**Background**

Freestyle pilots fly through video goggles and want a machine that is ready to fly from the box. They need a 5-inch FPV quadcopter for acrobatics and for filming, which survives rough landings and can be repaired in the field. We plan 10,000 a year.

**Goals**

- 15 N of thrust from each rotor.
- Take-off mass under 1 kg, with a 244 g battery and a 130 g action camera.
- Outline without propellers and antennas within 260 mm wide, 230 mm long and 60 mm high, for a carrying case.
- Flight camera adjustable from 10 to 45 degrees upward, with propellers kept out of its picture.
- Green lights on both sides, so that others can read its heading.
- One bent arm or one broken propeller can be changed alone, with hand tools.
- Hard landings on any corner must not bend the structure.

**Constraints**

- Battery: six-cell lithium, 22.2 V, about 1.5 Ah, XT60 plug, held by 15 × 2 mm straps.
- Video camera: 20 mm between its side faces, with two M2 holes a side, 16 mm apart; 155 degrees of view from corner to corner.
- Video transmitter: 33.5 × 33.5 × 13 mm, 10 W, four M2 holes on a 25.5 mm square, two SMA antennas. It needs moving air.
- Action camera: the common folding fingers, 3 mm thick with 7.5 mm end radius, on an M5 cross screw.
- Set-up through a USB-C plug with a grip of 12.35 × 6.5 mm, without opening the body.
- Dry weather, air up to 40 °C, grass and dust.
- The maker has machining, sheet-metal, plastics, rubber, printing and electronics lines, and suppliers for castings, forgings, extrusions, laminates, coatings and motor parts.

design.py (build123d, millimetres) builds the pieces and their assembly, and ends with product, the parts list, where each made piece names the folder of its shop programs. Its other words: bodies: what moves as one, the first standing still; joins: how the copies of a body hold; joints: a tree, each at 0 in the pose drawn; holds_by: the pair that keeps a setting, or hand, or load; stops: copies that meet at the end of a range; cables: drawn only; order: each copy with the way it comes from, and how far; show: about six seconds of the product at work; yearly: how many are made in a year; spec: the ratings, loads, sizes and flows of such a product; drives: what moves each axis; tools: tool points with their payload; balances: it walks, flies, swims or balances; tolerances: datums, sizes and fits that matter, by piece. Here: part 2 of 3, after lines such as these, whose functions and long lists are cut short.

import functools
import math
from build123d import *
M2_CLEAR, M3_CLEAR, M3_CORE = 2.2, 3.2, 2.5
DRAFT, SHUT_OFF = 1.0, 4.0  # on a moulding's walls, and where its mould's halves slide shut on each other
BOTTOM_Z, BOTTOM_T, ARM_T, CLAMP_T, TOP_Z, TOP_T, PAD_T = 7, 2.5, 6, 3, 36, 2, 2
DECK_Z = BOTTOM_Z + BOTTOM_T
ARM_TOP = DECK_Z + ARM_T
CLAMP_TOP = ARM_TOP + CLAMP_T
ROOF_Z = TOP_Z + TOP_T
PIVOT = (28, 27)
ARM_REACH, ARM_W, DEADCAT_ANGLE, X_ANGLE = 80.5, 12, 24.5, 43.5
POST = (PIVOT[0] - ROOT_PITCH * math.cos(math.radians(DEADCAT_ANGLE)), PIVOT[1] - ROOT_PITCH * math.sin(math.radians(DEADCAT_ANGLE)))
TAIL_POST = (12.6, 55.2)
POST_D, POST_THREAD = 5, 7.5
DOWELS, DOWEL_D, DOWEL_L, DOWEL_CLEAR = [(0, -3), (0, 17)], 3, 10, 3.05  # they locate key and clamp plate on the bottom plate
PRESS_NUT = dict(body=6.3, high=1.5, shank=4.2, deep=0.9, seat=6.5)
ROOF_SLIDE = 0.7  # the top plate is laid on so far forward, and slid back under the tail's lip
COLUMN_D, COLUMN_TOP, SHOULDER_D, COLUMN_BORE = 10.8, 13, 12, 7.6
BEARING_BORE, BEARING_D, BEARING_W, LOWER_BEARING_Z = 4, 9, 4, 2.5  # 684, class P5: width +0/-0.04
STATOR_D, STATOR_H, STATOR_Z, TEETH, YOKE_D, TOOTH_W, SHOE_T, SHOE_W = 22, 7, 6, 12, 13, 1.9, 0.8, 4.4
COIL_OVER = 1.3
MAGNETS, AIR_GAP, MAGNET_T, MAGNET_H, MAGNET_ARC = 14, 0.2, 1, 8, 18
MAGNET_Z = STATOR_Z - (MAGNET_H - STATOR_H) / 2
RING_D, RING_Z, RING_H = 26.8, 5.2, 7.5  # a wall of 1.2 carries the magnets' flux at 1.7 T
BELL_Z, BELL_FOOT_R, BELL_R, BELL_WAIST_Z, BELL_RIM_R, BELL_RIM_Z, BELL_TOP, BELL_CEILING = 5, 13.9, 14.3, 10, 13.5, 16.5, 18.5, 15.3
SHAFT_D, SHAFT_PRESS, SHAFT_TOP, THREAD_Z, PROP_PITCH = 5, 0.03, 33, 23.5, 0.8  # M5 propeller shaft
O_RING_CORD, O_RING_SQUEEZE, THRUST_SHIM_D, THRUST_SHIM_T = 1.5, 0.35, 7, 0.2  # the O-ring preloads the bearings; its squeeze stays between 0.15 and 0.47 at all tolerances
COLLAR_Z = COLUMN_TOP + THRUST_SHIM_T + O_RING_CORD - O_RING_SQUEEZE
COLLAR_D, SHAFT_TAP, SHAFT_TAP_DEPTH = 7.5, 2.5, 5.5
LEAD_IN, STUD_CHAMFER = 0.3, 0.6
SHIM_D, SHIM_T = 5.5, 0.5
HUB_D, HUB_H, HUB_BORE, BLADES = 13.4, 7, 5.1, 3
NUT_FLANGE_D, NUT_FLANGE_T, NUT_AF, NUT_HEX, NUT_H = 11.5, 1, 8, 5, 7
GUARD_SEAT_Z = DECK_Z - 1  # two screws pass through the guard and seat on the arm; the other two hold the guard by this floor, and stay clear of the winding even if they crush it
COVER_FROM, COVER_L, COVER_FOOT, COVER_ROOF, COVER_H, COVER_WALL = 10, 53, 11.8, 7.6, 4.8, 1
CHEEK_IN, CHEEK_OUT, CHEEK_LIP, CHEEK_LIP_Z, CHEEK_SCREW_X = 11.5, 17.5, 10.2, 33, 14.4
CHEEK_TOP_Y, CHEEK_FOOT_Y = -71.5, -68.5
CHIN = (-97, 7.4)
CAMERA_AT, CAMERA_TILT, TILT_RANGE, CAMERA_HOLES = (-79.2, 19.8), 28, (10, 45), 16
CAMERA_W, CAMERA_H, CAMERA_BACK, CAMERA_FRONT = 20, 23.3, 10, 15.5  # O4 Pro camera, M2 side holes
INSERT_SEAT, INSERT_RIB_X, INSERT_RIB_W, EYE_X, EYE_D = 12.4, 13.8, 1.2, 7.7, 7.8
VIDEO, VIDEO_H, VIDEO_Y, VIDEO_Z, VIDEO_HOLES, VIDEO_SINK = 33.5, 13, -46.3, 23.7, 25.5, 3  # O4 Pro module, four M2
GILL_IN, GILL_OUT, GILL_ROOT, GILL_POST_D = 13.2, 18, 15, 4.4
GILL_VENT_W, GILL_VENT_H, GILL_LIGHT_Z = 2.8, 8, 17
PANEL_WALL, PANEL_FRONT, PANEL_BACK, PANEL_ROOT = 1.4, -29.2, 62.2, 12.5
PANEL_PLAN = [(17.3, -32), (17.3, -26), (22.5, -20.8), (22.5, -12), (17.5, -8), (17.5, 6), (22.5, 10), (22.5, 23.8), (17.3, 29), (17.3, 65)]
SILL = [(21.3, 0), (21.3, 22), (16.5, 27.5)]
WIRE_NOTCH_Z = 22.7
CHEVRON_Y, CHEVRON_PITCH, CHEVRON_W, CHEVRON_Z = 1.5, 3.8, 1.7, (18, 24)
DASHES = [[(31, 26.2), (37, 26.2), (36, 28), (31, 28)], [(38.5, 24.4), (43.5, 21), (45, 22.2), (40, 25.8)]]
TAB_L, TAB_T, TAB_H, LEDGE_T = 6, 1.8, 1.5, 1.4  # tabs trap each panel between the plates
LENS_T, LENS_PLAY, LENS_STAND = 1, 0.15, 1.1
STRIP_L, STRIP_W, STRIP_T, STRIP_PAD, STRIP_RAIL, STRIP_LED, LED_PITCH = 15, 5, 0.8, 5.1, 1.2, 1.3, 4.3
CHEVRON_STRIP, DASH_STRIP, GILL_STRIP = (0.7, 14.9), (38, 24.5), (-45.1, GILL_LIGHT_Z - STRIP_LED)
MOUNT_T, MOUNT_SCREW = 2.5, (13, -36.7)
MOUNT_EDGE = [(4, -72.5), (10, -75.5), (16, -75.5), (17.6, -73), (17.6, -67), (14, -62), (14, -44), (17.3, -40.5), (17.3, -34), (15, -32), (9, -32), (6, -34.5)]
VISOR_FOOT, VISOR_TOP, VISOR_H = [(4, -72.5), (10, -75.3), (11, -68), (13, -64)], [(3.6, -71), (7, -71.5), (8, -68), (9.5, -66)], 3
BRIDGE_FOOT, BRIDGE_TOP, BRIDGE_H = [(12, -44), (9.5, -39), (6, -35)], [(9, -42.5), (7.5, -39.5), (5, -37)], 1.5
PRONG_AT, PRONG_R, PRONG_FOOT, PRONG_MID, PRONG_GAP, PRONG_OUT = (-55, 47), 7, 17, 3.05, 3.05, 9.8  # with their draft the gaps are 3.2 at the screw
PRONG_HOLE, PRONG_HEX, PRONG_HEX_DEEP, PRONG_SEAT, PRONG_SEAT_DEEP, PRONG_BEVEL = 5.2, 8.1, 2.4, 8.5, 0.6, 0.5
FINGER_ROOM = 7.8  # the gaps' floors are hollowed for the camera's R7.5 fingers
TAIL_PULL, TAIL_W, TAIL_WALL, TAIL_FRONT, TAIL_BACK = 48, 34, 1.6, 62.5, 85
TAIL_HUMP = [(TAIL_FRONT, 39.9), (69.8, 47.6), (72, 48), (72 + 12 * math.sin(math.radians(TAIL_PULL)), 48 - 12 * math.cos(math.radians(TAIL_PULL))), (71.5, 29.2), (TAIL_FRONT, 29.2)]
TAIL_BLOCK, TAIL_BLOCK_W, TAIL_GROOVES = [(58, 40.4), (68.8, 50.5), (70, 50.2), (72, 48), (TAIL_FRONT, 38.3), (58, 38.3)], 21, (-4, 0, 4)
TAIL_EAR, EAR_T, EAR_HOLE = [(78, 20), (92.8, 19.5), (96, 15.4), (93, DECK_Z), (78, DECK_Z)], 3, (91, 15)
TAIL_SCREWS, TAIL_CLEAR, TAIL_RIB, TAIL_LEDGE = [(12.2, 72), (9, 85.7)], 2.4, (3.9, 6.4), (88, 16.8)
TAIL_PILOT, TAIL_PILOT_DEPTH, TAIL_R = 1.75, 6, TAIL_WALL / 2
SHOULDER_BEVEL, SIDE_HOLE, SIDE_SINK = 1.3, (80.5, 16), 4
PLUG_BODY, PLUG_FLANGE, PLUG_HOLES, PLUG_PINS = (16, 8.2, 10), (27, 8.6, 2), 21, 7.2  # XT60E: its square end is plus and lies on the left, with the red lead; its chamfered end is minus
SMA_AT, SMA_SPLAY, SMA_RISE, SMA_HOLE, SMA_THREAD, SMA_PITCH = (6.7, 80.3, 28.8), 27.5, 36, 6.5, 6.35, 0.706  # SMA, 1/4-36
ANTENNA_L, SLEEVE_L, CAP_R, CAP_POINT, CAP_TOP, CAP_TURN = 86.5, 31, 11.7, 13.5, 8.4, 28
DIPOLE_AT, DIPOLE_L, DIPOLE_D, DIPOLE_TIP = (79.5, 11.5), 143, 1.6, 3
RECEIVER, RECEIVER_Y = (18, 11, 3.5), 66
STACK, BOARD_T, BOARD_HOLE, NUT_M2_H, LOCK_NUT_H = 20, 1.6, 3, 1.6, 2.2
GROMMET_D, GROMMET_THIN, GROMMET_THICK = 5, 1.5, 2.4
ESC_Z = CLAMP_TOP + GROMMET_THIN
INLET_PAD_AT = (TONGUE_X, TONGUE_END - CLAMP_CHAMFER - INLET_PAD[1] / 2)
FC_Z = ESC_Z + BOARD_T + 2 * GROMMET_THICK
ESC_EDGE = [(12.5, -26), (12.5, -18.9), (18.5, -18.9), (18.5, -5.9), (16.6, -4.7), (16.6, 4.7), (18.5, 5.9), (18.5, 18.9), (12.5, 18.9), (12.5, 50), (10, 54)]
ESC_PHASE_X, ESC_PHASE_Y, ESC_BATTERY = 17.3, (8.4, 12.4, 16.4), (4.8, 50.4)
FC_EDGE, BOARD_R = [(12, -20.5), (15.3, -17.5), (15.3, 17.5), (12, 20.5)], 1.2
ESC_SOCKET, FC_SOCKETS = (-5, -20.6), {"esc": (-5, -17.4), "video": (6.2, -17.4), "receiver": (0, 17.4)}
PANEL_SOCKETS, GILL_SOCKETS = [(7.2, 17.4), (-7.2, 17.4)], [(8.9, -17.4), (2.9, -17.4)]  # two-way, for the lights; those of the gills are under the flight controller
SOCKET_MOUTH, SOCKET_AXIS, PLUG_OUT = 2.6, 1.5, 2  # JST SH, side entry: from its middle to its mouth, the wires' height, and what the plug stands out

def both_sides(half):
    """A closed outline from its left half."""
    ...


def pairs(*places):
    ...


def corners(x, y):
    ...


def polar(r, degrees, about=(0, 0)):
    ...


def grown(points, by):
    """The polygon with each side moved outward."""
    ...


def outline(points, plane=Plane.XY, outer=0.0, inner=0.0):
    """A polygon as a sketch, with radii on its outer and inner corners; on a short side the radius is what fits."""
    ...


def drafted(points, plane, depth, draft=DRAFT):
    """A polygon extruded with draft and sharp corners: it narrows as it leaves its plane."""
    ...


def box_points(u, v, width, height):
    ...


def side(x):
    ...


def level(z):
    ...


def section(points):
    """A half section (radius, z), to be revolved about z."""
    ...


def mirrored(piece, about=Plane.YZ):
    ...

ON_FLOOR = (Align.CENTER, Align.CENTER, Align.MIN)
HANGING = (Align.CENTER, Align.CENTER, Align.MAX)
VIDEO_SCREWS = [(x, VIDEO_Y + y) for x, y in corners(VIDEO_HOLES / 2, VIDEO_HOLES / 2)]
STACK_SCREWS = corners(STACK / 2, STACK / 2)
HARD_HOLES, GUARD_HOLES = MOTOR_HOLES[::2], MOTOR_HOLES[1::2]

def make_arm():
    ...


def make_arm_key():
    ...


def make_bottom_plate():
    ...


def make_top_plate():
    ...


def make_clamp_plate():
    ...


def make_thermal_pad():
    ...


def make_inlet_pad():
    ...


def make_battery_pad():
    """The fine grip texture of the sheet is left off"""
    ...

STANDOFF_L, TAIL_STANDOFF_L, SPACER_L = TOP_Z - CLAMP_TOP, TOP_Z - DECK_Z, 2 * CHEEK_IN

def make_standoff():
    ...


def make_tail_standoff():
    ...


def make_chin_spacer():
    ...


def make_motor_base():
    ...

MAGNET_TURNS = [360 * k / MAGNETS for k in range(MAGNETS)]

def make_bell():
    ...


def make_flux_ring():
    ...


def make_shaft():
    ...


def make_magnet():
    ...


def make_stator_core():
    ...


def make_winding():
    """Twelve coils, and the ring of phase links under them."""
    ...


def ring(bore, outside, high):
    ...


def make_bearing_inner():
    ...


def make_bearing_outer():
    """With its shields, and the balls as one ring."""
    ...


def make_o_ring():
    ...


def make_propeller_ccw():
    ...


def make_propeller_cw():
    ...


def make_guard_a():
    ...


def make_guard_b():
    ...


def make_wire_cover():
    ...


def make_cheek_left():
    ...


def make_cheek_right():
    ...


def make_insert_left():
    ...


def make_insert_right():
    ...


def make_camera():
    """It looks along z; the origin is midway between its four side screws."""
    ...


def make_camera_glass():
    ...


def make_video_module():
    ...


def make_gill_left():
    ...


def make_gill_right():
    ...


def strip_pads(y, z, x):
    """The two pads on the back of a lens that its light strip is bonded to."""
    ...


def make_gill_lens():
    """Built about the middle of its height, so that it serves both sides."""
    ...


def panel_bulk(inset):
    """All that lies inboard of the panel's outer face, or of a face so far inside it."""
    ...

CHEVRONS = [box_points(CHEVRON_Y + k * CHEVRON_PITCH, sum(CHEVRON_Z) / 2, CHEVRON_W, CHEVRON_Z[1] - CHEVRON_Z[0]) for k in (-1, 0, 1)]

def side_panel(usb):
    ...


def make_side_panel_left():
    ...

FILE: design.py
def make_side_panel_right():
    return mirrored(side_panel(usb=False))


SILL_IN, FLANK_IN = SILL[0][0] - PANEL_WALL, PANEL_PLAN[-1][0] - PANEL_WALL


@functools.cache
def make_chevron_lens_left():
    y, z = CHEVRON_STRIP
    foot, top = z - STRIP_W / 2, SILL[1][1] - 1.3
    with BuildPart() as bars:
        for window in CHEVRONS:
            add(drafted(grown(window, -LENS_PLAY), side(SILL_IN - LENS_T), 3))
        add(panel_bulk(0), mode=Mode.INTERSECT)
    with BuildPart() as lens:
        extrude(outline([(y - STRIP_L / 2, foot), (y + STRIP_L / 2, foot), (y + STRIP_L / 2, z + STRIP_W / 2), (CHEVRON_Y + 5.3, top), (CHEVRON_Y - 5.3, top), (y - STRIP_L / 2, z + STRIP_W / 2)], side(SILL_IN)), -LENS_T)
        add(bars.part)
        extrude(strip_pads(y, z, SILL_IN - LENS_T), -LENS_STAND)
    return lens.part


def make_chevron_lens_right():
    return mirrored(make_chevron_lens_left())


@functools.cache
def make_dash_lens_left():
    with BuildPart() as lens:
        extrude(outline(box_points(*DASH_STRIP, STRIP_L + 1, 9), side(FLANK_IN), 1), -LENS_T)
        for dash in DASHES:
            extrude(outline(grown(dash, -LENS_PLAY), side(FLANK_IN)), PANEL_WALL)
        extrude(strip_pads(*DASH_STRIP, FLANK_IN - LENS_T), -LENS_STAND)
    return lens.part


def make_dash_lens_right():
    return mirrored(make_dash_lens_left())


# ---- Action-camera mount
def prong_bore():
    """The cross hole, the seat of its thumbscrew, and the pocket that keeps its nut from turning."""
    with BuildPart() as bore:
        with Locations(side(0) * Pos(*PRONG_AT)):
            Cone(PRONG_HOLE / 2 - 0.05, PRONG_HOLE / 2 + 0.15, 2 * PRONG_OUT + 2)
        with Locations(side(PRONG_OUT - PRONG_SEAT_DEEP) * Pos(*PRONG_AT)):
            Cone(PRONG_SEAT / 2, PRONG_SEAT / 2 + 0.1, PRONG_SEAT_DEEP + 1, align=ON_FLOOR)
        with BuildSketch(side(PRONG_HEX_DEEP - PRONG_OUT)):
            with Locations(PRONG_AT):
                RegularPolygon(PRONG_HEX / 2, 6, major_radius=False, rotation=30)
        extrude(amount=-PRONG_HEX_DEEP - 1)
    return bore.part


def visor_hollow():
    return drafted(box_points(0, -68.3, 15, 4), level(ROOF_Z), VISOR_H, 5)  # cored from below


def make_action_mount():
    deck, (y, z) = ROOF_Z + MOUNT_T, PRONG_AT
    gaps = [box_points(x, y, PRONG_GAP, 30) for x, y in pairs(((PRONG_MID + PRONG_GAP) / 2, y))]
    with BuildPart() as prongs:
        with BuildSketch(Plane.YZ):
            with BuildLine():
                crown = ThreePointArc(polar(PRONG_R, 12, PRONG_AT), (y, z + PRONG_R), polar(PRONG_R, 168, PRONG_AT))
                Polyline(crown @ 1, (y - PRONG_FOOT / 2, deck), (y + PRONG_FOOT / 2, deck), crown @ 0)
            make_face()
        extrude(amount=PRONG_OUT, both=True)
        add(drafted(box_points(0, y, 2 * PRONG_OUT, 30), level(deck), 15, 0.6), mode=Mode.INTERSECT)
        for gap in gaps:
            add(drafted(gap, level(deck), 15, -0.6), mode=Mode.SUBTRACT)
        chamfer([edge for edge in prongs.edges() if edge.center().Z > deck + 1 and abs((edge % 0.5).X) < 0.5], PRONG_BEVEL)
    with BuildPart() as floors:
        for gap in gaps:
            add(drafted(gap, level(deck), -MOUNT_T, 0.6))
        with Locations(side(0) * Pos(*PRONG_AT)):
            Cylinder(FINGER_ROOM, 2 * PRONG_OUT, mode=Mode.INTERSECT)
    with BuildPart() as mount:
        extrude(outline(both_sides(MOUNT_EDGE), level(ROOF_Z)), MOUNT_T)
        for foot, top, high in ((VISOR_FOOT, VISOR_TOP, VISOR_H), (BRIDGE_FOOT, BRIDGE_TOP, BRIDGE_H)):
            loft([outline(both_sides(foot), level(deck)), outline(both_sides(top), level(deck + high))], ruled=True)
        add(visor_hollow(), mode=Mode.SUBTRACT)
        add(prongs.part)
        add(floors.part, mode=Mode.SUBTRACT)
        add(prong_bore(), mode=Mode.SUBTRACT)
        with Locations(*[(*p, deck) for p in pairs((CHEEK_SCREW_X, CHEEK_TOP_Y), MOUNT_SCREW)]):
            Hole(M3_CLEAR / 2)
    return mount.part


# ---- Tail
PULL = Vector(0, *polar(1, TAIL_PULL))
PLUG_FACE = Plane(Vector(0, *TAIL_HUMP[2]) / 2 + Vector(0, *TAIL_HUMP[3]) / 2, (1, 0, 0), PULL)
TAIL_ROOT = PLUG_FACE.offset(-36)


def sma_face(hand):
    """The facet that an antenna stands on."""
    flat = math.cos(math.radians(SMA_RISE))
    way = Vector(hand * flat * math.sin(math.radians(SMA_SPLAY)), flat * math.cos(math.radians(SMA_SPLAY)), math.sin(math.radians(SMA_RISE)))
    return Plane((hand * SMA_AT[0], *SMA_AT[1:]), Vector(0, 0, 1).cross(way), way)


def tail_slab(x, width, draft=0.6):
    """A slice of the tail between two planes that have draft along its pull."""
    return drafted(box_points(x, 0, width, 140), TAIL_ROOT, 50, draft)


def tail_lower(inset):
    """The part under the antenna facets, or the room inside it."""
    past = 5 * bool(inset)
    with BuildPart() as lower:
        extrude(outline([(TAIL_FRONT - past, DECK_Z - past), (TAIL_BACK - inset, DECK_Z - past), (TAIL_BACK - inset, ROOF_Z), (TAIL_FRONT - past, ROOF_Z)], Plane.YZ), TAIL_W, both=True)
        for hand in (1, -1):
            split(bisect_by=sma_face(hand).offset(-inset), keep=Keep.BOTTOM)
        split(bisect_by=Plane(PLUG_FACE.from_local_coords((0, -4 + inset, 0)), (1, 0, 0), PLUG_FACE.y_dir), keep=Keep.TOP)
    return lower.part


def tail_room():
    """The hollows under the antenna facets, the plug and the centre block, each with round corners."""
    with BuildPart() as room:
        for space in (tail_lower(TAIL_WALL), drafted(box_points(0, 0, 40, PLUG_BODY[1] + 0.2), PLUG_FACE.offset(-TAIL_WALL - 0.4), -30, -0.6),
                      drafted(box_points(0, -7.4, TAIL_BLOCK_W - 5, 3), PLUG_FACE.offset(-3.5), -16, -DRAFT)):
            with BuildPart():
                add(space)
                add(tail_slab(0, TAIL_W + 0.6 - 2 * TAIL_WALL), mode=Mode.INTERSECT)
                fillet(edges(), TAIL_R)
    return room.part


@functools.cache
def tail_moulding():
    with BuildPart() as block:
        extrude(outline(TAIL_BLOCK, Plane.YZ), TAIL_W / 2, both=True)
        add(tail_slab(0, TAIL_BLOCK_W + 3, 2.5), mode=Mode.INTERSECT)
        slope = Plane((0, *TAIL_BLOCK[0]), (1, 0, 0), Vector(0, *TAIL_BLOCK[1]) - Vector(0, *TAIL_BLOCK[0]))
        for x in TAIL_GROOVES:
            extrude(outline([(x - 0.4, -0.1), (x, 0.35), (x + 0.4, -0.1)], slope.offset(2.5)), 20, mode=Mode.SUBTRACT)
    with BuildPart() as ears:
        extrude(outline(TAIL_EAR, Plane.YZ), TAIL_W, both=True)
        add(tail_slab(0, TAIL_W - 2 * EAR_T - 0.6, -0.6), mode=Mode.SUBTRACT)
        extrude(outline([(TAIL_BACK - 1, DECK_Z), (TAIL_LEDGE[0], DECK_Z), TAIL_LEDGE, (TAIL_BACK - 1, TAIL_LEDGE[1])], Plane.YZ), TAIL_W / 2 - EAR_T + 0.5, both=True)
    with BuildPart() as ribs:
        for x, y in pairs(TAIL_SCREWS[0]):
            for rib in (box_points(x, 0, *TAIL_RIB), box_points(x + math.copysign(3, x), 0, 4, TAIL_WALL - 0.4)):  # the screw's boss, and its web to the wall
                add(drafted(rib, Plane((0, y - 2.4, DECK_Z), (1, 0, 0), PULL).offset(-4), 30, -0.6))
        add(tail_lower(0), mode=Mode.INTERSECT)
        for x in (PLUG_HOLES / 2, -PLUG_HOLES / 2):
            with Locations(PLUG_FACE.offset(-1) * Pos(x, 0)):
                Cone(2.1, 2.2, 5.5, align=HANGING)
    with BuildPart() as tail:
        add(tail_lower(0))
        extrude(outline(TAIL_HUMP, Plane.YZ), TAIL_W, both=True)
        fillet([edge for edge in tail.edges(Select.NEW) if any(sma_face(hand).contains(edge.center(), 1e-3) for hand in (1, -1))], TAIL_R)  # where the antenna facets meet the hump
        add(ears.part)
        add(block.part)
        add(tail_room(), mode=Mode.SUBTRACT)
        add(ribs.part)
        add(tail_slab(0, TAIL_W + 0.6), mode=Mode.INTERSECT)
        shoulder = Plane((0, *TAIL_HUMP[0]), (1, 0, 0), Vector(0, *TAIL_HUMP[1]) - Vector(0, *TAIL_HUMP[0]))
        for hand in (1, -1):
            bevel = [(hand * (TAIL_W / 2 + u), v) for u, v in ((-SHOULDER_BEVEL - 1, -1), (1, -1), (1, SHOULDER_BEVEL + 1))]
            extrude(outline(bevel, shoulder), 15, both=True, mode=Mode.SUBTRACT)
        extrude(outline(box_points(0, 0, PLUG_BODY[0] + 0.2, PLUG_BODY[1] + 0.2), PLUG_FACE.offset(1)), -3.5 - TAIL_R, mode=Mode.SUBTRACT)
        with Locations(*[PLUG_FACE * Pos(x, 0) for x in (PLUG_HOLES / 2, -PLUG_HOLES / 2)]):
            Cylinder(TAIL_PILOT / 2, 14, mode=Mode.SUBTRACT)
        add(dipole_slot(), mode=Mode.SUBTRACT)
    return tail.part


def dipole_slot():
    return drafted(box_points(0, 0, TAIL_W + 1.5, DIPOLE_D + 0.2), Plane((0, *DIPOLE_AT), (1, 0, 0), PULL).offset(DIPOLE_D / 2), -6, -SHUT_OFF)


def make_tail():
    with BuildPart() as tail:
        add(tail_moulding())
        with Locations(sma_face(1), sma_face(-1)):
            Cylinder(SMA_HOLE / 2, 2 * TAIL_WALL + 0.2, mode=Mode.SUBTRACT)
        with Locations(side(0) * Pos(*EAR_HOLE)):
            Hole(M2_CLEAR / 2)
        with Locations(*[facing_out(hand, TAIL_W / 2, *SIDE_HOLE) for hand in (1, -1)]):
            CounterSinkHole(M2_CLEAR / 2, SIDE_SINK / 2, TAIL_WALL + 0.5, 90)
        with Locations(*[(*p, DECK_Z) for p in pairs(*TAIL_SCREWS)]):
            Cylinder(TAIL_PILOT / 2, TAIL_PILOT_DEPTH, align=ON_FLOOR, mode=Mode.SUBTRACT)
            with Locations((0, 0, TAIL_PILOT_DEPTH)):
                Cone(TAIL_PILOT / 2, 0, 0.3 * TAIL_PILOT, align=ON_FLOOR, mode=Mode.SUBTRACT)
    return tail.part


# ---- Boards
def bare_board(edge):
    with BuildPart() as board:
        extrude(outline(both_sides(edge), outer=BOARD_R, inner=BOARD_R), BOARD_T)
        with Locations(*STACK_SCREWS):
            Hole(BOARD_HOLE / 2)
    return board.part


def make_speed_controller():
    return bare_board(ESC_EDGE)


def make_flight_controller():
    return bare_board(FC_EDGE)


def make_light_strip():
    with BuildPart() as strip:
        Box(STRIP_L, STRIP_W, STRIP_T, align=ON_FLOOR)
    return strip.part


# ---- Bought parts
def screw(d, length, head_d, head_h, key, pointed=False):
    with BuildPart() as piece:
        with BuildSketch(Plane.XZ):
            with BuildLine():
                crown = RadiusArc((head_d / 2, 0.15 * head_h), (0.25 * head_d, head_h), -0.5 * head_d)
                tip = [(d / 2, 0.8 * d - length), (0.2, -length)] if pointed else [(d / 2, 0.12 * d - length), (0.38 * d, -length)]
                Polyline(crown @ 1, (0, head_h), (0, -length), *tip[::-1], (d / 2, 0), (head_d / 2, 0), crown @ 0)
            make_face()
        revolve(axis=Axis.Z)
        with BuildSketch(level(head_h)):
            RegularPolygon(key / 2, 6, major_radius=False)
        extrude(amount=-0.6 * head_h, mode=Mode.SUBTRACT)
    return piece.part


def m3_screw(length):
    return screw(3, length, 5.7, 1.65, 2)


def m2_screw(length):
    return screw(2, length, 4, 1.6, 1.3)


def hex_nut(d, flats, high):
    with BuildPart() as nut:
        with BuildSketch():
            RegularPolygon(flats / 2, 6, major_radius=False)
            Circle(d / 2, mode=Mode.SUBTRACT)
        extrude(amount=high)
    return nut.part


def make_stack_lock_nut():
    with BuildPart() as nut:
        add(hex_nut(2, 4, NUT_M2_H))
        revolve(section([(1, NUT_M2_H), (1.9, NUT_M2_H), (1.6, LOCK_NUT_H), (1, LOCK_NUT_H)]), Axis.Z)
    return nut.part


def make_propeller_nut():
    with BuildPart() as nut:
        add(hex_nut(SHAFT_D, NUT_AF, NUT_HEX))
        revolve(section([(SHAFT_D / 2, 0), (NUT_FLANGE_D / 2, 0), (NUT_FLANGE_D / 2, NUT_FLANGE_T), (NUT_AF / 2 - 0.1, NUT_FLANGE_T + 0.7), (NUT_AF / 2 - 0.1, NUT_H - 0.8), (NUT_AF / 2 - 0.8, NUT_H),
                         (SHAFT_D / 2, NUT_H)]), Axis.Z)
    return nut.part


def make_press_nut():
    with BuildPart() as nut:
        Cylinder(PRESS_NUT["body"] / 2, PRESS_NUT["high"], align=ON_FLOOR)
        Cylinder(PRESS_NUT["shank"] / 2, PRESS_NUT["deep"], align=HANGING)
        Hole(1.5)
    return nut.part


def make_dowel():
    with BuildPart() as dowel:
        Cylinder(DOWEL_D / 2, DOWEL_L, align=ON_FLOOR)
        chamfer(dowel.edges().filter_by(GeomType.CIRCLE), LEAD_IN)
    return dowel.part


def make_grommet():
    neck, rim = BOARD_HOLE / 2, GROMMET_D / 2
    with BuildPart() as grommet:
        revolve(section([(1, -GROMMET_THIN), (rim, -GROMMET_THIN), (rim, 0), (neck, 0), (neck, BOARD_T), (rim, BOARD_T), (rim, BOARD_T + GROMMET_THICK), (1, BOARD_T + GROMMET_THICK)]), Axis.Z)
    return grommet.part


def make_battery_plug():
    (w, h, deep), (flange_w, flange_h, flange_t) = PLUG_BODY, PLUG_FLANGE
    def keyed(inset):
        return grown([(-w / 2, -h / 2), (w / 2 - 2.5, -h / 2), (w / 2, 2.5 - h / 2), (w / 2, h / 2 - 2.5), (w / 2 - 2.5, h / 2), (-w / 2, h / 2)], -inset)
    with BuildPart() as plug:
        extrude(outline(box_points(0, 0, flange_w, flange_h), outer=3), flange_t)
        extrude(outline(keyed(0)), -deep)
        extrude(outline(keyed(0.8), level(flange_t)), -8, mode=Mode.SUBTRACT)
        with Locations((0, 0, flange_t - 1)), GridLocations(PLUG_PINS, 0, 2, 1):
            Cylinder(1.75, deep + flange_t + 2, align=HANGING)
        with Locations((0, 0, flange_t)), GridLocations(PLUG_HOLES, 0, 2, 1):
            CounterBoreHole(1.2, 2.3, 1)
    return plug.part


def make_sma_jack():
    """Its flange bears on the inside of the wall at z = 0."""
    with BuildPart() as jack:
        Cylinder(SMA_THREAD / 2, 9.5, align=ON_FLOOR)
        with BuildSketch():
            RegularPolygon(4, 6, major_radius=False, rotation=30)
        extrude(amount=-1.6)
        Cylinder(1.3, 5, align=HANGING)
    return jack.part


def make_antenna_nut():
    with BuildPart() as nut:
        add(hex_nut(SMA_THREAD, 8, 5.5))
        revolve(section([(SMA_THREAD / 2, 5.5), (3.9, 5.5), (3.9, 8), (2.7, 8), (2.7, 4.6), (SMA_THREAD / 2, 4.6)]), Axis.Z)
    return nut.part


def make_antenna():
    with BuildPart() as cap:
        with BuildSketch(level(ANTENNA_L - CAP_POINT)):
            RegularPolygon(CAP_R, 4, rotation=45)
        extrude(amount=CAP_POINT + CAP_TOP)
        for up in (1, -1):
            for k in range(4):
                split(bisect_by=Plane((0, 0, ANTENNA_L + up * CAP_POINT), z_dir=(*polar(1, 45 + 90 * k), up * 0.85)), keep=Keep.BOTTOM)
    with BuildPart() as antenna:
        revolve(section([(0, 9.5), (2.7, 9.5), (2.7, 13), (3.2, 13), (3.2, 17), (2.5, 22), (2.5, SLEEVE_L), (1.9, SLEEVE_L + 1), (1.9, ANTENNA_L - 13.5), (2.7, ANTENNA_L - 13), (2.7, ANTENNA_L), (0, ANTENNA_L)]), Axis.Z)
        add(cap.part)
    return antenna.part


def make_dipole():
    with BuildPart() as dipole:
        with Locations(Plane.YZ):
            Cylinder(DIPOLE_D / 2, DIPOLE_L)
        with Locations(*[side(hand * (DIPOLE_L / 2 - DIPOLE_TIP - 4.5)) for hand in (1, -1)]):
            Cylinder(1.4, 9)
        Box(10, 5, 2 * (DIPOLE_AT[1] - DECK_Z))
    return dipole.part


def make_receiver():
    with BuildPart() as receiver:
        Box(*RECEIVER, align=ON_FLOOR)
        fillet(receiver.edges().filter_by(Axis.X), 1)
    return receiver.part


# ---- Where things stand
CORNERS = {"front left": (1, -1), "front right": (-1, -1), "rear left": (1, 1), "rear right": (-1, 1)}
SENSE = [-sx * sy for sx, sy in CORNERS.values()]  # 1 turns anticlockwise, seen from above
ARM_ANGLES = [math.degrees(math.atan2(sy * math.sin(a), sx * math.cos(a))) for sx, sy in CORNERS.values() for a in [math.radians(X_ANGLE if sy > 0 else DEADCAT_ANGLE)]]
ARMS = [Pos(sx * PIVOT[0], sy * PIVOT[1], ARM_TOP) * Rot(0, 0, angle) for (sx, sy), angle in zip(CORNERS.values(), ARM_ANGLES)]
MOTORS = [arm * Pos(ARM_REACH, 0, 0) for arm in ARMS]
CAMERA = Pos(0, *CAMERA_AT) * Rot(90 - CAMERA_TILT, 0, 0)
UPSIDE_DOWN = Rot(180, 0, 0)
HANDS = (1, -1)


def from_above(places, z):
    return [Pos(x, y, z) for x, y in places]


def from_below(places, z=BOTTOM_Z):
    return [Pos(x, y, z) * UPSIDE_DOWN for x, y in places]


def handed(places, sense):
    """Places of guard A, as they lie under a rotor of that sense."""
    return [(u, -sense * v) for u, v in places]


def facing_out(hand, x, y, z):
    return Plane((hand * x, y, z), (0, 1, 0), (hand, 0, 0)).location


STRIP_BACK = LENS_T + LENS_STAND + STRIP_T
STRIPS = [facing_out(hand, x - STRIP_BACK, *at) * Rot(0, 0, 90 - 90 * hand) for x, at in ((GILL_IN, GILL_STRIP), (SILL_IN, CHEVRON_STRIP), (FLANK_IN, DASH_STRIP)) for hand in HANDS]
SMA = [sma_face(hand).location for hand in HANDS]

if __name__ == "__main__":
    arm, cover, guard_a, guard_b = make_arm(), make_wire_cover(), make_guard_a(), make_guard_b()
    base, core, winding, bell, flux_ring, magnet, shaft = make_motor_base(), make_stator_core(), make_winding(), make_bell(), make_flux_ring(), make_magnet(), make_shaft()
    inner, outer, o_ring, shim, shaft_screw = make_bearing_inner(), make_bearing_outer(), make_o_ring(), ring(SHAFT_TAP + 0.1, SHIM_D, SHIM_T), screw(SHAFT_TAP, 5, 4.7, 1.4, 1.5)
    ccw, cw, propeller_nut, press_nut = make_propeller_ccw(), make_propeller_cw(), make_propeller_nut(), make_press_nut()

    post, tail_post, grommet, m2_nut, strip, gill_lens = make_standoff(), make_tail_standoff(), make_grommet(), hex_nut(2, 4, NUT_M2_H), make_light_strip(), make_gill_lens()
    m3x6, m3x8, m3x10, m3x12, m3x18 = map(m3_screw, (6, 8, 10, 12, 18))
    dowel, thrust_shim = make_dowel(), ring(BEARING_BORE + 0.1, THRUST_SHIM_D, THRUST_SHIM_T)
    m2x5, m2x20, m2x25, lock_nut = *map(m2_screw, (5, 20, 25)), make_stack_lock_nut()
    tapping_screw = screw(2.2, 8, 4.2, 1.8, 1.3, pointed=True)
    jack, jack_nut, antenna_nut, antenna = make_sma_jack(), hex_nut(SMA_THREAD, 8, 1.8), make_antenna_nut(), make_antenna()
    bearings = [m * Pos(0, 0, z) for m in MOTORS for z in (LOWER_BEARING_Z, COLUMN_TOP - BEARING_W)]
    hubs = [Pos(m.position) * Pos(0, 0, BELL_TOP) * Rot(0, 0, -90) for m in MOTORS]
    assembly = Compound(children=[
        Pos(0, 0, BOTTOM_Z) * make_bottom_plate(),  # Bottom plate-1
        *[a * (UPSIDE_DOWN if sense > 0 else Pos(0, 0, -ARM_T)) * arm for a, sense in zip(ARMS, SENSE)],  # Arm
        Pos(0, 0, DECK_Z) * make_arm_key(),  # Arm key-1
        *[p * dowel for p in from_above(DOWELS, DECK_Z + (ARM_T - DOWEL_L) / 2)],  # Dowel
        Pos(0, 0, ARM_TOP) * make_clamp_plate(),  # Clamp plate-1
        Pos(0, 0, CLAMP_TOP) * make_thermal_pad(),  # Thermal pad-1
        Pos(*INLET_PAD_AT, CLAMP_TOP) * make_inlet_pad(),  # Inlet pad-1
        Pos(0, 0, TOP_Z) * make_top_plate(),  # Top plate-1
        Pos(0, 0, ROOF_Z) * make_battery_pad(),  # Battery pad-1
        *[p * press_nut for p in from_above(corners(*PIVOT), CLAMP_TOP - PRESS_NUT["high"]) + from_below(pairs(MOUNT_SCREW), TOP_Z)],  # Press nut
        *[p * post for p in from_above(corners(*POST), CLAMP_TOP)],  # Standoff
        *[p * tail_post for p in from_above(pairs(TAIL_POST), DECK_Z)],  # Tail standoff
        *[p * m3x12 for p in from_below(corners(*PIVOT))],  # Arm screw
        *[p * m3x18 for p in from_below(corners(*POST))],  # Root screw
        *[p * m3x8 for p in from_below(pairs(TAIL_POST, (CHEEK_SCREW_X, CHEEK_FOOT_Y)))],  # Bottom screw
        *[p * m3x8 for p in from_above(corners(*POST) + pairs(TAIL_POST), ROOF_Z)],  # Top screw
        *[a * Pos(COVER_FROM, 0, 0) * cover for a in ARMS],  # Wire cover
        *[m * Pos(0, 0, -ARM_TOP) * guard_a for m, sense in zip(MOTORS, SENSE) if sense < 0],  # Guard A
        *[m * Pos(0, 0, -ARM_TOP) * guard_b for m, sense in zip(MOTORS, SENSE) if sense > 0],  # Guard B
        *[m * p * m3x10 for m, sense in zip(MOTORS, SENSE) for p in from_below(handed(HARD_HOLES, sense), -ARM_T) + from_below(handed(GUARD_HOLES, sense), GUARD_SEAT_Z - ARM_TOP)],  # Motor screw
        *[m * base for m in MOTORS],  # Motor base
        *[m * Pos(0, 0, STATOR_Z) * core for m in MOTORS],  # Stator core
        *[m * Pos(0, 0, STATOR_Z) * winding for m in MOTORS],  # Stator winding
        *[p * outer for p in bearings],  # Bearing outer ring
        *[p * inner for p in bearings],  # Bearing inner ring
        *[m * bell for m in MOTORS],  # Bell
        *[m * Pos(0, 0, RING_Z) * flux_ring for m in MOTORS],  # Flux ring
        *[m * Pos(0, 0, MAGNET_Z) * Rot(0, 0, turn) * magnet for m in MOTORS for turn in MAGNET_TURNS],  # Magnet
        *[m * shaft for m in MOTORS],  # Shaft
        *[m * Pos(0, 0, (COLUMN_TOP + THRUST_SHIM_T + COLLAR_Z) / 2) * o_ring for m in MOTORS],  # O-ring
        *[m * Pos(0, 0, COLUMN_TOP) * thrust_shim for m in MOTORS],  # Thrust shim
        *[m * Pos(0, 0, LOWER_BEARING_Z - SHIM_T) * shim for m in MOTORS],  # Shaft washer
        *[m * Pos(0, 0, LOWER_BEARING_Z - SHIM_T) * UPSIDE_DOWN * shaft_screw for m in MOTORS],  # Shaft screw
        *[h * ccw for h, sense in zip(hubs, SENSE) if sense > 0],  # Propeller CCW
        *[h * cw for h, sense in zip(hubs, SENSE) if sense < 0],  # Propeller CW
        *[h * Pos(0, 0, HUB_H) * propeller_nut for h in hubs],  # Propeller nut
        *[p * m2x25 for p in from_below(STACK_SCREWS)],  # Stack screw
        *[p * Rot(0, 0, 90) * m2_nut for p in from_above(STACK_SCREWS, CLAMP_TOP - NUT_M2_H)],  # Stack nut
        *[p * lock_nut for p in from_above(STACK_SCREWS, FC_Z + BOARD_T + GROMMET_THIN)],  # Stack lock nut
        *[p * grommet for p in from_above(STACK_SCREWS, ESC_Z) + from_below(STACK_SCREWS, FC_Z + BOARD_T)],  # Grommet
        Pos(0, 0, ESC_Z) * make_speed_controller(),  # Speed controller-1
        Pos(0, 0, FC_Z) * make_flight_controller(),  # Flight controller-1
        Pos(0, 0, 0) * make_gill_left(),  # Gill left-1
        Pos(0, 0, 0) * make_gill_right(),  # Gill right-1
        *[Pos(0, 0, GILL_LIGHT_Z) * Rot(0, turn, 0) * gill_lens for turn in (0, 180)],  # Gill lens
        Pos(0, VIDEO_Y, VIDEO_Z) * make_video_module(),  # Video module-1
        *[p * m2x20 for p in from_below(VIDEO_SCREWS)],  # Video screw
        Pos(0, 0, 0) * make_cheek_left(),  # Cheek left-1
        Pos(0, 0, 0) * make_cheek_right(),  # Cheek right-1
        Pos(0, 0, 0) * make_insert_left(),  # Camera insert left-1
        Pos(0, 0, 0) * make_insert_right(),  # Camera insert right-1
        facing_out(1, -CHEEK_IN, *CHIN) * make_chin_spacer(),  # Chin spacer-1
        *[facing_out(hand, CHEEK_OUT, *CHIN) * m3x12 for hand in HANDS],  # Chin screw
        CAMERA * make_camera(),  # Camera-1
        CAMERA * make_camera_glass(),  # Camera glass-1
        *[CAMERA * facing_out(hand, INSERT_SEAT, y * CAMERA_HOLES / 2, 0) * m2x5 for hand in HANDS for y in (1, -1)],  # Camera screw
        Pos(0, 0, 0) * make_side_panel_left(),  # Side panel left-1
        Pos(0, 0, 0) * make_side_panel_right(),  # Side panel right-1
        Pos(0, 0, 0) * make_chevron_lens_left(),  # Chevron lens left-1
        Pos(0, 0, 0) * make_chevron_lens_right(),  # Chevron lens right-1
        Pos(0, 0, 0) * make_dash_lens_left(),  # Dash lens left-1
        Pos(0, 0, 0) * make_dash_lens_right(),  # Dash lens right-1
        *[p * strip for p in STRIPS],  # Light strip
        Pos(0, 0, 0) * make_action_mount(),  # Action-camera mount-1
        *[p * m3x8 for p in from_above(pairs((CHEEK_SCREW_X, CHEEK_TOP_Y)), ROOF_Z + MOUNT_T)],  # Cage screw
        *[p * m3x6 for p in from_above(pairs(MOUNT_SCREW), ROOF_Z + MOUNT_T)],  # Mount screw
        Pos(0, 0, 0) * make_tail(),  # Tail-1
        *[p * tapping_screw for p in from_below(pairs(*TAIL_SCREWS))],  # Tail screw
        PLUG_FACE.location * Rot(0, 0, 180) * make_battery_plug(),  # Battery plug-1
        *[PLUG_FACE.location * Pos(hand * PLUG_HOLES / 2, 0, PLUG_FLANGE[2] - 1) * tapping_screw for hand in HANDS],  # Plug screw
        *[p * Pos(0, 0, -TAIL_WALL) * jack for p in SMA],  # SMA jack
        *[p * jack_nut for p in SMA],  # SMA nut
        *[p * Pos(0, 0, 3.4) * antenna_nut for p in SMA],  # Antenna nut
        *[p * Pos(0, 0, -TAIL_WALL) * Rot(0, 0, -hand * CAP_TURN) * antenna for p, hand in zip(SMA, HANDS)],  # Antenna
        Pos(0, RECEIVER_Y, DECK_Z) * make_receiver(),  # Receiver-1
        Pos(0, *DIPOLE_AT) * make_dipole(),  # Receiver antenna-1
    ])


def made(folder, material, finish, **more):
    return {"folder": folder, "material": material, "finish": finish, **more}


def bought(name, material, finish, grams, **more):
    return {"bought": name, "material": material, "finish": finish, "grams": grams, **more}


def thread(male, d, pitch, start, end):
    return {"male": male, "d": d, "pitch": pitch, "from": list(start), "to": list(end)}


def post_threads(length):
    return [thread(False, 3, 0.5, (0, 0, 0), (0, 0, POST_THREAD)), thread(False, 3, 0.5, (0, 0, length), (0, 0, length - POST_THREAD))]


def copies(name, numbers):
    return [f"{name}-{n}" for n in (range(1, numbers + 1) if isinstance(numbers, int) else numbers)]


PLATE, LAMINATE, CARBON, BLACK, GREEN, LIT, ANODISED = "aluminium 7075-T6", "phenolic laminate", "#1b1b1d plastic", "#222224 plastic", "#6ee20c plastic", "#55ff30 plastic", "black anodised"
STATOR, BEARING, CAMERA_UNIT = "wound stator 2207, 12 slots, 1750 KV, 25.2 V 36 A", "BEARING 684", "FPV camera O4 Pro, 1/1.3 inch, 155 degrees"
ANTENNA, JACK = "5.8 GHz circular antenna, 100 mm, SMA", "SMA bulkhead jack with nut and U.FL lead"

PIECES = {
    "Bottom plate": made("bottom_plate", PLATE, ANODISED),
    "Arm": made("arm", PLATE, ANODISED),
    "Arm key": made("arm_key", PLATE, ANODISED),
    "Clamp plate": made("clamp_plate", PLATE, ANODISED),
    "Thermal pad": made("thermal_pad", "silicone", "#8a8d92 rubber"),  # ceramic-filled gap filler, 3 W/m K
    "Inlet pad": made("inlet_pad", "silicone", "#8a8d92 rubber"),  # the same gap filler, thicker
    "Top plate": made("top_plate", LAMINATE, CARBON),
    "Battery pad": made("battery_pad", "rubber", "#38383a rubber"),
    "Standoff": made("standoff", "aluminium 6061-T6", ANODISED, threads=post_threads(STANDOFF_L)),
    "Tail standoff": made("tail_standoff", "aluminium 6061-T6", ANODISED, threads=post_threads(TAIL_STANDOFF_L)),
    "Chin spacer": made("chin_spacer", "aluminium 6061-T6", "grey anodised", threads=post_threads(SPACER_L)),
    "Wire cover": made("wire_cover", "PC", "#3a3a3e plastic"),
    "Guard A": made("guard_a", "TPU", GREEN),
    "Guard B": made("guard_b", "TPU", GREEN),
    "Motor base": made("motor_base", "aluminium 7075-T6", ANODISED),
    "Bell": made("bell", "aluminium 7075-T6", ANODISED),
    "Flux ring": made("flux_ring", "mild steel S235", "nickel"),
    "Shaft": made("shaft", "alloy steel 42CrMo4", "nickel"),
    "Propeller CCW": made("propeller_ccw", "PC", "#a4a4a8 plastic"),
    "Propeller CW": made("propeller_cw", "PC", "#a4a4a8 plastic"),
    "Speed controller": made("speed_controller", "FR4", "black"),
    "Flight controller": made("flight_controller", "FR4", "black"),
    "Light strip": made("light_strip", "FR4", "black"),
    "Gill left": made("gill_left", "PA6-GF30", BLACK),
    "Gill right": made("gill_right", "PA6-GF30", BLACK),
    "Gill lens": made("gill_lens", "PC", LIT),
    "Cheek left": made("cheek_left", "aluminium 7075-T6", ANODISED),
    "Cheek right": made("cheek_right", "aluminium 7075-T6", ANODISED),
    "Camera insert left": made("insert_left", "TPU", BLACK),
    "Camera insert right": made("insert_right", "TPU", BLACK),
    "Side panel left": made("side_panel_left", "PA6", BLACK),
    "Side panel right": made("side_panel_right", "PA6", BLACK),
    "Chevron lens left": made("chevron_lens_left", "PC", LIT),
    "Chevron lens right": made("chevron_lens_right", "PC", LIT),
    "Dash lens left": made("dash_lens_left", "PC", LIT),
    "Dash lens right": made("dash_lens_right", "PC", LIT),
    "Action-camera mount": made("action_mount", "PA6", BLACK),
    "Tail": made("tail", "PA6-GF30", BLACK),
    "Press nut": {"bought": "CLINCH M3", "finish": "blackened steel"},
    "Dowel": {"bought": "ISO2338 3x10"},
    "Arm screw": {"bought": "ISO7380 M3x12"},
    "Root screw": {"bought": "ISO7380 M3x18"},
    "Bottom screw": {"bought": "ISO7380 M3x8"},
    "Top screw": {"bought": "ISO7380 M3x8", "finish": "nickel"},
    "Motor screw": {"bought": "ISO7380 M3x10"},
    "Chin screw": {"bought": "ISO7380 M3x12", "finish": "nickel"},
    "Cage screw": {"bought": "ISO7380 M3x8", "finish": "nickel"},
    "Mount screw": {"bought": "ISO7380 M3x6", "finish": "nickel"},
    "Shaft screw": {"bought": "ISO7380 M2.5x5"},
    "Stack screw": bought("pan head stack screw M2 x 25", "steel", "zinc steel", 0.6, threads=[thread(True, 2, 0.4, (0, 0, 0), (0, 0, -25))]),
    "Video screw": {"bought": "ISO7045 M2x20"},
    "Camera screw": {"bought": "ISO7045 M2x5", "finish": "nickel"},
    "Tail screw": {"bought": "TAPPING 2.2x8"},
    "Plug screw": {"bought": "TAPPING 2.2x8"},
    "Stack nut": {"bought": "ISO4032 M2"},
    "Stack lock nut": {"bought": "ISO10511 M2"},
    "Bearing outer ring": {"bought": BEARING},
    "Bearing inner ring": {"bought": BEARING},
    "O-ring": {"bought": "ORING 4x1.5"},  # 50 Shore A, for a preload of about 15 N
    "Thrust shim": bought("shim washer 4.1 x 7 x 0.2", "steel", "steel", 0.04),
    "Shaft washer": bought("brass shim washer 2.6 x 5.5 x 0.5", "brass", "brass", 0.08),
    "Stator core": bought(STATOR, "electrical steel", "#59604f paint", 7.9),
    "Stator winding": bought(STATOR, "copper", "copper", 4.6),
    "Magnet": bought("arc magnet N52H, 8 x 3.7 x 1", "neodymium", "nickel", 0.22),
    "Propeller nut": bought("flanged nylon-insert lock nut M5", "steel", "#55565a paint", 1.9, threads=[thread(False, SHAFT_D, PROP_PITCH, (0, 0, 0), (0, 0, NUT_H))]),
    "Grommet": bought("silicone damping grommet M2, for a 3 mm hole", "silicone", "black rubber", 0.06),
    "Video module": bought("video transmitter O4 Air Unit Pro, 7.4 to 26.4 V 10 W", "aluminium", "#2e2f31 paint", 16,
                           threads=[thread(False, 2, 0.4, (x, y, 0), (x, y, 4.5)) for x, y in corners(VIDEO_HOLES / 2, VIDEO_HOLES / 2)]),
    "Camera": bought(CAMERA_UNIT, "aluminium", "#29292b paint", 15.2,
                     threads=[thread(False, 2, 0.4, (x, y, 0), (x - math.copysign(3.5, x), y, 0)) for x, y in corners(CAMERA_W / 2, CAMERA_HOLES / 2)]),
    "Camera glass": bought(CAMERA_UNIT, "glass", "#262f3d plastic", 0.8),
    "Battery plug": bought("XT60E-M panel plug, 60 A", "PA6 and brass", "black plastic", 5),
    "SMA jack": bought(JACK, "brass", "gold", 3.2, threads=[thread(True, SMA_THREAD, SMA_PITCH, (0, 0, 0), (0, 0, 9.5))]),
    "SMA nut": bought("SMA panel nut 1/4-36", "brass", "gold", 0.35, threads=[thread(False, SMA_THREAD, SMA_PITCH, (0, 0, 0), (0, 0, 1.8))]),
    "Antenna nut": bought(ANTENNA, "brass", "gold", 1.7, threads=[thread(False, SMA_THREAD, SMA_PITCH, (0, 0, 0), (0, 0, 4.6))]),
    "Antenna": bought(ANTENNA, "PC", "#1e1e20 plastic", 6),
    "Receiver": bought("control receiver ELRS, 5 V 0.2 A, in shrink sleeve", "FR4", "black plastic", 1.2),
    "Receiver antenna": bought("T dipole antenna with U.FL lead", "TPU", "black plastic", 3),
}

ROTORS = [f"{corner} rotor" for corner in CORNERS]
PROPELLERS = [f"Propeller {'CCW' if sense > 0 else 'CW'}-{SENSE[:k + 1].count(sense)}" for k, sense in enumerate(SENSE)]
UP, DOWN, AHEAD = [0, 0, 1], [0, 0, -1], [0, -1, 0]
SIDES = {"left": 1, "right": -1}


def magnets_of(n):
    return copies("Magnet", range((n - 1) * MAGNETS + 1, n * MAGNETS + 1))


def put(what, way=None, travel=30, **more):
    return {"put": [what] if isinstance(what, str) else what, **({"from": list(way), "travel": travel} if way else {}), **more}


def motor_steps(n):
    """The finished rotor is balanced to G2.5 with putty inside the bell, which isn't drawn"""
    lower, upper = ([f"Bearing outer ring-{k}", f"Bearing inner ring-{k}"] for k in (2 * n - 1, 2 * n))
    rotor = [put(f"Bell-{n}"), put(f"Shaft-{n}", DOWN, 35), put(f"Flux ring-{n}", DOWN, 20), put(magnets_of(n), DOWN, 20), put(f"O-ring-{n}", DOWN, 20), put(f"Thrust shim-{n}", DOWN, 20)]
    motor = [put(f"Motor base-{n}"), put(lower, DOWN, 10), put(upper, UP, 10), put([f"Stator core-{n}", f"Stator winding-{n}"], UP, 15), {"group": f"rotor {n}", "steps": rotor}, put(f"@rotor {n}", UP, 20),
             put(f"Shaft washer-{n}", DOWN, 10), put(f"Shaft screw-{n}", DOWN, 12)]
    return [{"group": f"motor {n}", "steps": motor}, put(f"@motor {n}", UP, 20)]


def side_steps(n, name, hand):
    out, inward = [hand, 0, 0], [-hand, 0, 0]
    panel = [put(f"Side panel {name}-1"), put([f"Chevron lens {name}-1", f"Dash lens {name}-1"], inward, 15), put(copies("Light strip", (n + 2, n + 4)), inward, 15)]
    return [{"group": f"{name} panel", "steps": panel}, {"put": [f"@{name} panel"], "path": [[0, 0, TAB_H + 0.2], [6 * hand, 0, 0], [0, 0, 40]]}]


def gill_steps(n, name, hand):
    gill = [put(f"Gill {name}-1"), put(f"Gill lens-{n}", [-hand, 0, 0], 10), put(f"Light strip-{n}", [-hand, 0, 0], 10)]
    return [{"group": f"{name} gill", "steps": gill}, {"put": [f"@{name} gill"], "path": [[5.5 * hand, 0, 0], [0, 0, 30]]}]


def sma_steps(n, hand):
    way = sma_face(hand).z_dir
    return [put(f"SMA jack-{n}", -way, 12), put(f"SMA nut-{n}", way, 12)]


ORDER = [
    put("Bottom plate-1"), {"group": "key", "steps": [put("Arm key-1"), put(copies("Dowel", 2), UP, 12)]}, put("@key", UP, 10), *[put(name, UP, 15) for name in copies("Arm", 4)],
    {"group": "clamp", "steps": [put("Clamp plate-1"), put(copies("Press nut", 4), UP, 10)]}, put("@clamp", UP, 15), put(copies("Arm screw", 4), DOWN, 15),
    put(copies("Standoff", 4), UP, 10), put(copies("Root screw", 4), DOWN, 22), put(copies("Tail standoff", 2), UP, 10), put(copies("Bottom screw", 2), DOWN, 12),
    put(copies("Guard A", 2) + copies("Guard B", 2), DOWN, 15), *[step for n in range(1, 5) for step in motor_steps(n)], put(copies("Motor screw", 16), DOWN, 22),
    put(copies("Stack nut", 4), UP, 5), put(copies("Stack screw", 4), DOWN), put(["Thermal pad-1", "Inlet pad-1"], UP, 22),
    {"group": "speed controller", "steps": [put("Speed controller-1"), put(copies("Grommet", 4), UP, 8)]}, put("@speed controller", UP, 22),
    put(copies("Wire cover", 4), UP, 10),  # over the motor leads, once they are soldered to the speed controller's top
    {"group": "flight controller", "steps": [put("Flight controller-1"), put(copies("Grommet", range(5, 9)), DOWN, 8)]}, put("@flight controller", UP, 18), put(copies("Stack lock nut", 4), UP, 10),
    {"group": "cage", "steps": [put(["Camera-1", "Camera glass-1"]), put("Camera insert left-1", [1, 0, 0], 15), put("Camera insert right-1", [-1, 0, 0], 15), put(copies("Camera screw", 2), [1, 0, 0], 10),
                                put(copies("Camera screw", (3, 4)), [-1, 0, 0], 10), put("Chin spacer-1", [1, 0, 0]), put("Cheek left-1", [1, 0, 0], 15), put("Cheek right-1", [-1, 0, 0], 15),
                                put("Chin screw-1", [1, 0, 0], 15), put("Chin screw-2", [-1, 0, 0], 15)]},
    put("@cage", UP, 40), put(copies("Bottom screw", (3, 4)), DOWN, 12),
    *gill_steps(1, "left", 1), *gill_steps(2, "right", -1),  # their leads and the stack's harness are plugged in from the open video bay
    put("Video module-1", UP, 20), put(copies("Video screw", 4), DOWN, 24),
    put(["Receiver-1", "Receiver antenna-1"], UP),
    {"group": "tail", "steps": [put("Tail-1"), *sma_steps(1, 1), *sma_steps(2, -1), put("Battery plug-1", PULL, 20), put(copies("Plug screw", 2), PULL, 12)]},
    put("@tail", PULL, 40), put(copies("Tail screw", 4), DOWN, 10),  # it brings its leads; with top and sides open, the battery leads are soldered and the U.FL plugs clipped on
    *side_steps(1, "left", 1), *side_steps(2, "right", -1),  # each brings its wired lights, and one plug
    {"group": "roof", "steps": [put("Top plate-1"), put(copies("Press nut", (5, 6)), DOWN, 10), put("Battery pad-1", UP, 10)]},
    {"put": ["@roof"], "path": [[0, -ROOF_SLIDE, 0.25], [0, 0, 30]]}, put(copies("Top screw", 6), UP, 12),
    put("Action-camera mount-1", UP, 10), put(copies("Cage screw", 2) + copies("Mount screw", 2), UP, 14),
    *[put([f"Antenna-{n}", f"Antenna nut-{n}"], sma_face(hand).z_dir, 12) for n, hand in enumerate(HANDS, 1)],
    put(PROPELLERS, UP, 20), put(copies("Propeller nut", 4), UP, 12),
]

JOINS = [
    *[[f"Press nut-{n}", "Clamp plate-1" if n < 5 else "Top plate-1", "press"] for n in range(1, 7)],
    *[[f"Bearing outer ring-{k}", f"Motor base-{(k + 1) // 2}", "press"] for k in range(1, 9)],
    *[[dowel, "Arm key-1", "press"] for dowel in copies("Dowel", 2)],
    ["Receiver antenna-1", "Guard A-2", "snap"], ["Receiver antenna-1", "Guard B-2", "snap"],
    *[[f"Shaft screw-{n}", f"Shaft-{n}", "glue"] for n in range(1, 5)],  # thread locker, as on every machine screw that has no lock nut
    *[join for n in range(1, 5) for join in ([f"Stator core-{n}", f"Motor base-{n}", "glue"], [f"Flux ring-{n}", f"Bell-{n}", "glue"], [f"Shaft-{n}", f"Bell-{n}", "press"],
                                             *[[magnet, f"Flux ring-{n}", "glue"] for magnet in magnets_of(n)])],
    *[join for n, name in enumerate(SIDES, 1) for join in ([f"Gill lens-{n}", f"Gill {name}-1", "glue"], [f"Light strip-{n}", f"Gill lens-{n}", "glue"],
                                                           [f"Chevron lens {name}-1", f"Side panel {name}-1", "glue"], [f"Light strip-{n + 2}", f"Chevron lens {name}-1", "glue"],
                                                           [f"Dash lens {name}-1", f"Side panel {name}-1", "glue"], [f"Light strip-{n + 4}", f"Dash lens {name}-1", "glue"])],
    *[[f"Wire cover-{n}", f"Arm-{n}", "glue"] for n in range(1, 5)],
    ["Battery pad-1", "Top plate-1", "glue"], ["Inlet pad-1", "Clamp plate-1", "glue"], ["Receiver-1", "Bottom plate-1", "glue"], ["Receiver antenna-1", "Bottom plate-1", "glue"],  # self-adhesive backs, and foam tape
]


def cable(d, finish, *way, body="frame"):
    """way: (point, direction) pairs; the last lies on body."""
    return {"d": d, "finish": finish, "through": [[body if k == len(way) - 1 else "frame", list(point), list(direction)] for k, (point, direction) in enumerate(way)]}


def motor_lead(arm, sx, sy, k):
    """Lead k of three, from the winding along the arm, and up through the panel's notch onto its pad on top of the speed controller."""
    v, inward = (1 - k) * (LEAD_D + 0.1) * -sx * sy, (arm * Pos(-1, 0, 0)).position - arm.position
    along = [((arm * Pos(u, v, z)).position, inward + Vector(0, 0, rise))
             for u, z, rise in ((ARM_REACH - 9, STATOR_Z - COIL_OVER - LEAD_D / 2, 0), (COVER_FROM + COVER_L, 2.4, 0), (COVER_FROM + 6, 2.3, 0), (COVER_FROM, 2.8, 0.25), (2, 4.6, 0.1))]
    gate = ((sx * 22, sy * (15.6 + 3.1 * k), WIRE_NOTCH_Z - LEAD_D / 2 - 0.25), (-sx * 0.7, -sy * 0.7, 0.2))
    return cable(LEAD_D, "black rubber", *along, gate, ((sx * ESC_PHASE_X, sy * (ESC_PHASE_Y[k] + 1.6 - 0.6 * k), ESC_TOP + LEAD_D / 2), (-sx * 0.6, -sy * 0.8, 0)))


def strip_end(n, end, core):
    """A wire pad on the back of light strip n."""
    return (STRIPS[n - 1] * Pos(end * HANDS[(n - 1) % 2] * STRIP_PAD, core * STRIP_RAIL, -WIRE_D / 2)).position


def harness(cores, plus, *way):
    """Wires side by side, at the 1 mm pitch of their JST SH plugs; the one that carries the supply is red."""
    return [cable(WIRE_D, "red rubber" if k == plus else "black rubber", *[((x + k - (cores - 1) / 2, y, z), direction) for (x, y, z), direction in way]) for k in range(cores)]


def light_leads(n, hand, core):
    """One core of a side's lights: the link that is taped along the inside of the panel, the panel's lead to its plug, and the gill's."""
    finish, apart = "red rubber" if core > 0 else "black rubber", core * (WIRE_D + 0.1) / 2
    (panel_x, panel_y), (gill_x, gill_y) = PANEL_SOCKETS[n - 1], GILL_SOCKETS[n - 1]
    panel_x, gill_x, low = panel_x + core / 2, gill_x + core / 2, FC_Z - SOCKET_AXIS
    link = [(strip_end(n + 2, 1, core), [-hand * 0.3, core - 1.5, 1]), ((hand * 17.15, 3.1 + apart, 20.2), UP), ((hand * (16.6 - apart), 7.5, 24.2), [hand * 0.1, 1, 0.25]), ((hand * 20.2, 16, 26 + apart), BEHIND),
            ((hand * 19.7, 23, 26 + apart), [-hand * 0.35, 1, 0]), ((hand * 14.5, 26.6, 25.5 + apart), [-hand, 0.55, -0.1]), (strip_end(n + 4, -1, core), [hand * 0.15, 1, 0])]
    panel = [(strip_end(n + 4, 1, core), [-hand * 0.4, -0.6, 1]), ((panel_x + hand * 3.5, 35, 29.3 + core), [-hand * 0.15, -1, 0.2]), ((panel_x + hand * 1.6, 27, 30.1), [-hand * 0.35, -1, -0.1]),
             ((panel_x, panel_y + SOCKET_MOUTH + PLUG_OUT, SOCKET_Z), AHEAD), ((panel_x, panel_y + SOCKET_MOUTH, SOCKET_Z), AHEAD)]
    gill = [((gill_x, gill_y - SOCKET_MOUTH, low), AHEAD), ((gill_x, gill_y - SOCKET_MOUTH - PLUG_OUT, low), AHEAD), ((gill_x - 0.5, -28, 21.5), [-0.2, -1, -0.8]),
            ((2 + hand * 6 + core / 2, -35, GILL_LIGHT_Z - STRIP_LED + apart), [hand * 0.6, -1, -0.3]), (strip_end(n, 1, core), [hand * 0.4, -1, 0])]
    return [cable(WIRE_D, finish, *way) for way in (link, panel, gill)]


LEAD_D, BATTERY_LEAD_D, COAX_D, WIRE_D = 1.8, 4.2, 1.2, 0.8
ESC_TOP, SOCKET_Z, FC_FRONT, FC_REAR = ESC_Z + BOARD_T, FC_Z + BOARD_T + SOCKET_AXIS, FC_SOCKETS["esc"][1] - SOCKET_MOUTH, FC_SOCKETS["receiver"][1] + SOCKET_MOUTH
LOOP_X, LOOP_Y, LOOP_R = ESC_SOCKET[0], ESC_SOCKET[1] - SOCKET_MOUTH - PLUG_OUT, (SOCKET_Z - ESC_TOP - SOCKET_AXIS) / 2
BEHIND = [0, 1, 0]
# Supply rails
#   Battery, 22.2 V (25.2 full), 140 A peak: XT60 plug in the tail, two 12 AWG leads, speed controller. Unplugging is the hard stop; the radio's arm switch and failsafe cut the gate drive.
#     An anti-spark switch charges the 840 uF softly; they hold the rail under 28 V, and flat clamps under 33 V, below all that hangs on it (35 V and more).
#     There is no fuse, as is usual where a cut means a fall: a shunt reports the current to the flight controller, and cuts the gate drive at 210 A.
#   Each motor, 35 A peak: three 20 AWG leads from its own bridge on the speed controller; position from back-EMF by comparators, braking by the bridge.
#   Battery, 1 A, with four throttle lines, current and telemetry: eight-way harness from speed controller to flight controller.
#   12 V 2 A, switched regulator on the flight controller, off until the firmware enables it: video module by a six-way lead (camera by its coaxial bundle), and the lights of each panel and gill by a two-way lead.
#   5 V 2 A, regulator on the flight controller. It and USB each feed 4.5 V 0.5 A through a diode: receiver by a four-way lead; 3.3 V from it for controller and gyroscope.
CABLES = [
    *[motor_lead(arm, sx, sy, k) for arm, (sx, sy) in zip(ARMS, CORNERS.values()) for k in range(3)],
    *[cable(BATTERY_LEAD_D, finish, (PLUG_FACE.from_local_coords((hand * PLUG_PINS / 2, 0, -PLUG_BODY[2] - 3)), -PULL), ((hand * ESC_BATTERY[0], ESC_BATTERY[1], ESC_TOP + BATTERY_LEAD_D / 2), [0, -1, -0.2]))
      for hand, finish in ((1, "red rubber"), (-1, "black rubber"))],
    *harness(8, 7, ((LOOP_X, LOOP_Y + PLUG_OUT, ESC_TOP + SOCKET_AXIS), AHEAD), ((LOOP_X, LOOP_Y, ESC_TOP + SOCKET_AXIS), AHEAD), ((LOOP_X, LOOP_Y - LOOP_R, SOCKET_Z - LOOP_R), UP),
             ((LOOP_X, LOOP_Y, SOCKET_Z), BEHIND), ((LOOP_X, FC_FRONT, SOCKET_Z), BEHIND)),
    *harness(6, 0, ((FC_SOCKETS["video"][0], FC_FRONT, SOCKET_Z), AHEAD), ((FC_SOCKETS["video"][0] - 1, VIDEO_Y + VIDEO / 2, SOCKET_Z - 1), AHEAD)),
    *harness(4, 2, ((0, FC_REAR, SOCKET_Z), BEHIND), ((0, 30, SOCKET_Z + 1), BEHIND), ((0, 48, SOCKET_Z + 0.5), [0, 1, -0.3]), ((0, 56.5, 19), DOWN), ((0, RECEIVER_Y - RECEIVER[1] / 2, DECK_Z + 2), [0, 1, -0.3])),
    cable(COAX_D, "black rubber", ((0, RECEIVER_Y + RECEIVER[1] / 2, DIPOLE_AT[1]), BEHIND), ((0, DIPOLE_AT[0] - 2.5, DIPOLE_AT[1]), BEHIND)),
    *[cable(COAX_D, "black rubber", (sma_face(hand).from_local_coords((0, 0, -TAIL_WALL - 5)), -sma_face(hand).z_dir), ((hand * 4, 66, 21), [hand * 0.3, -1, 0]), ((hand * 8.4, 55, 24), [hand * 0.1, -1, 0.5]),
            ((hand * 8.4, 42, 31), AHEAD), ((hand * 6.5, 22, 32.2), AHEAD), ((hand * 6.5, -16, 32.2), AHEAD), ((hand * 9.5, VIDEO_Y + VIDEO / 2, 31.5), AHEAD)) for hand in HANDS],
    cable(1.4, "black rubber", ((7, VIDEO_Y - VIDEO / 2, 30), [-0.8, -0.8, 0.1]), ((-2, -65.5, 27.5), [-0.8, 0.2, -0.7]), ((-4.5, -65.5, 21), [0.1, -0.2, -1]), ((CAMERA * Pos(0, 0, -CAMERA_BACK)).position, [0.75, -0.62, -0.1]), body="camera"),
    *[lead for n, hand in enumerate(HANDS, 1) for core in (1, -1) for lead in light_leads(n, hand, core)],
]
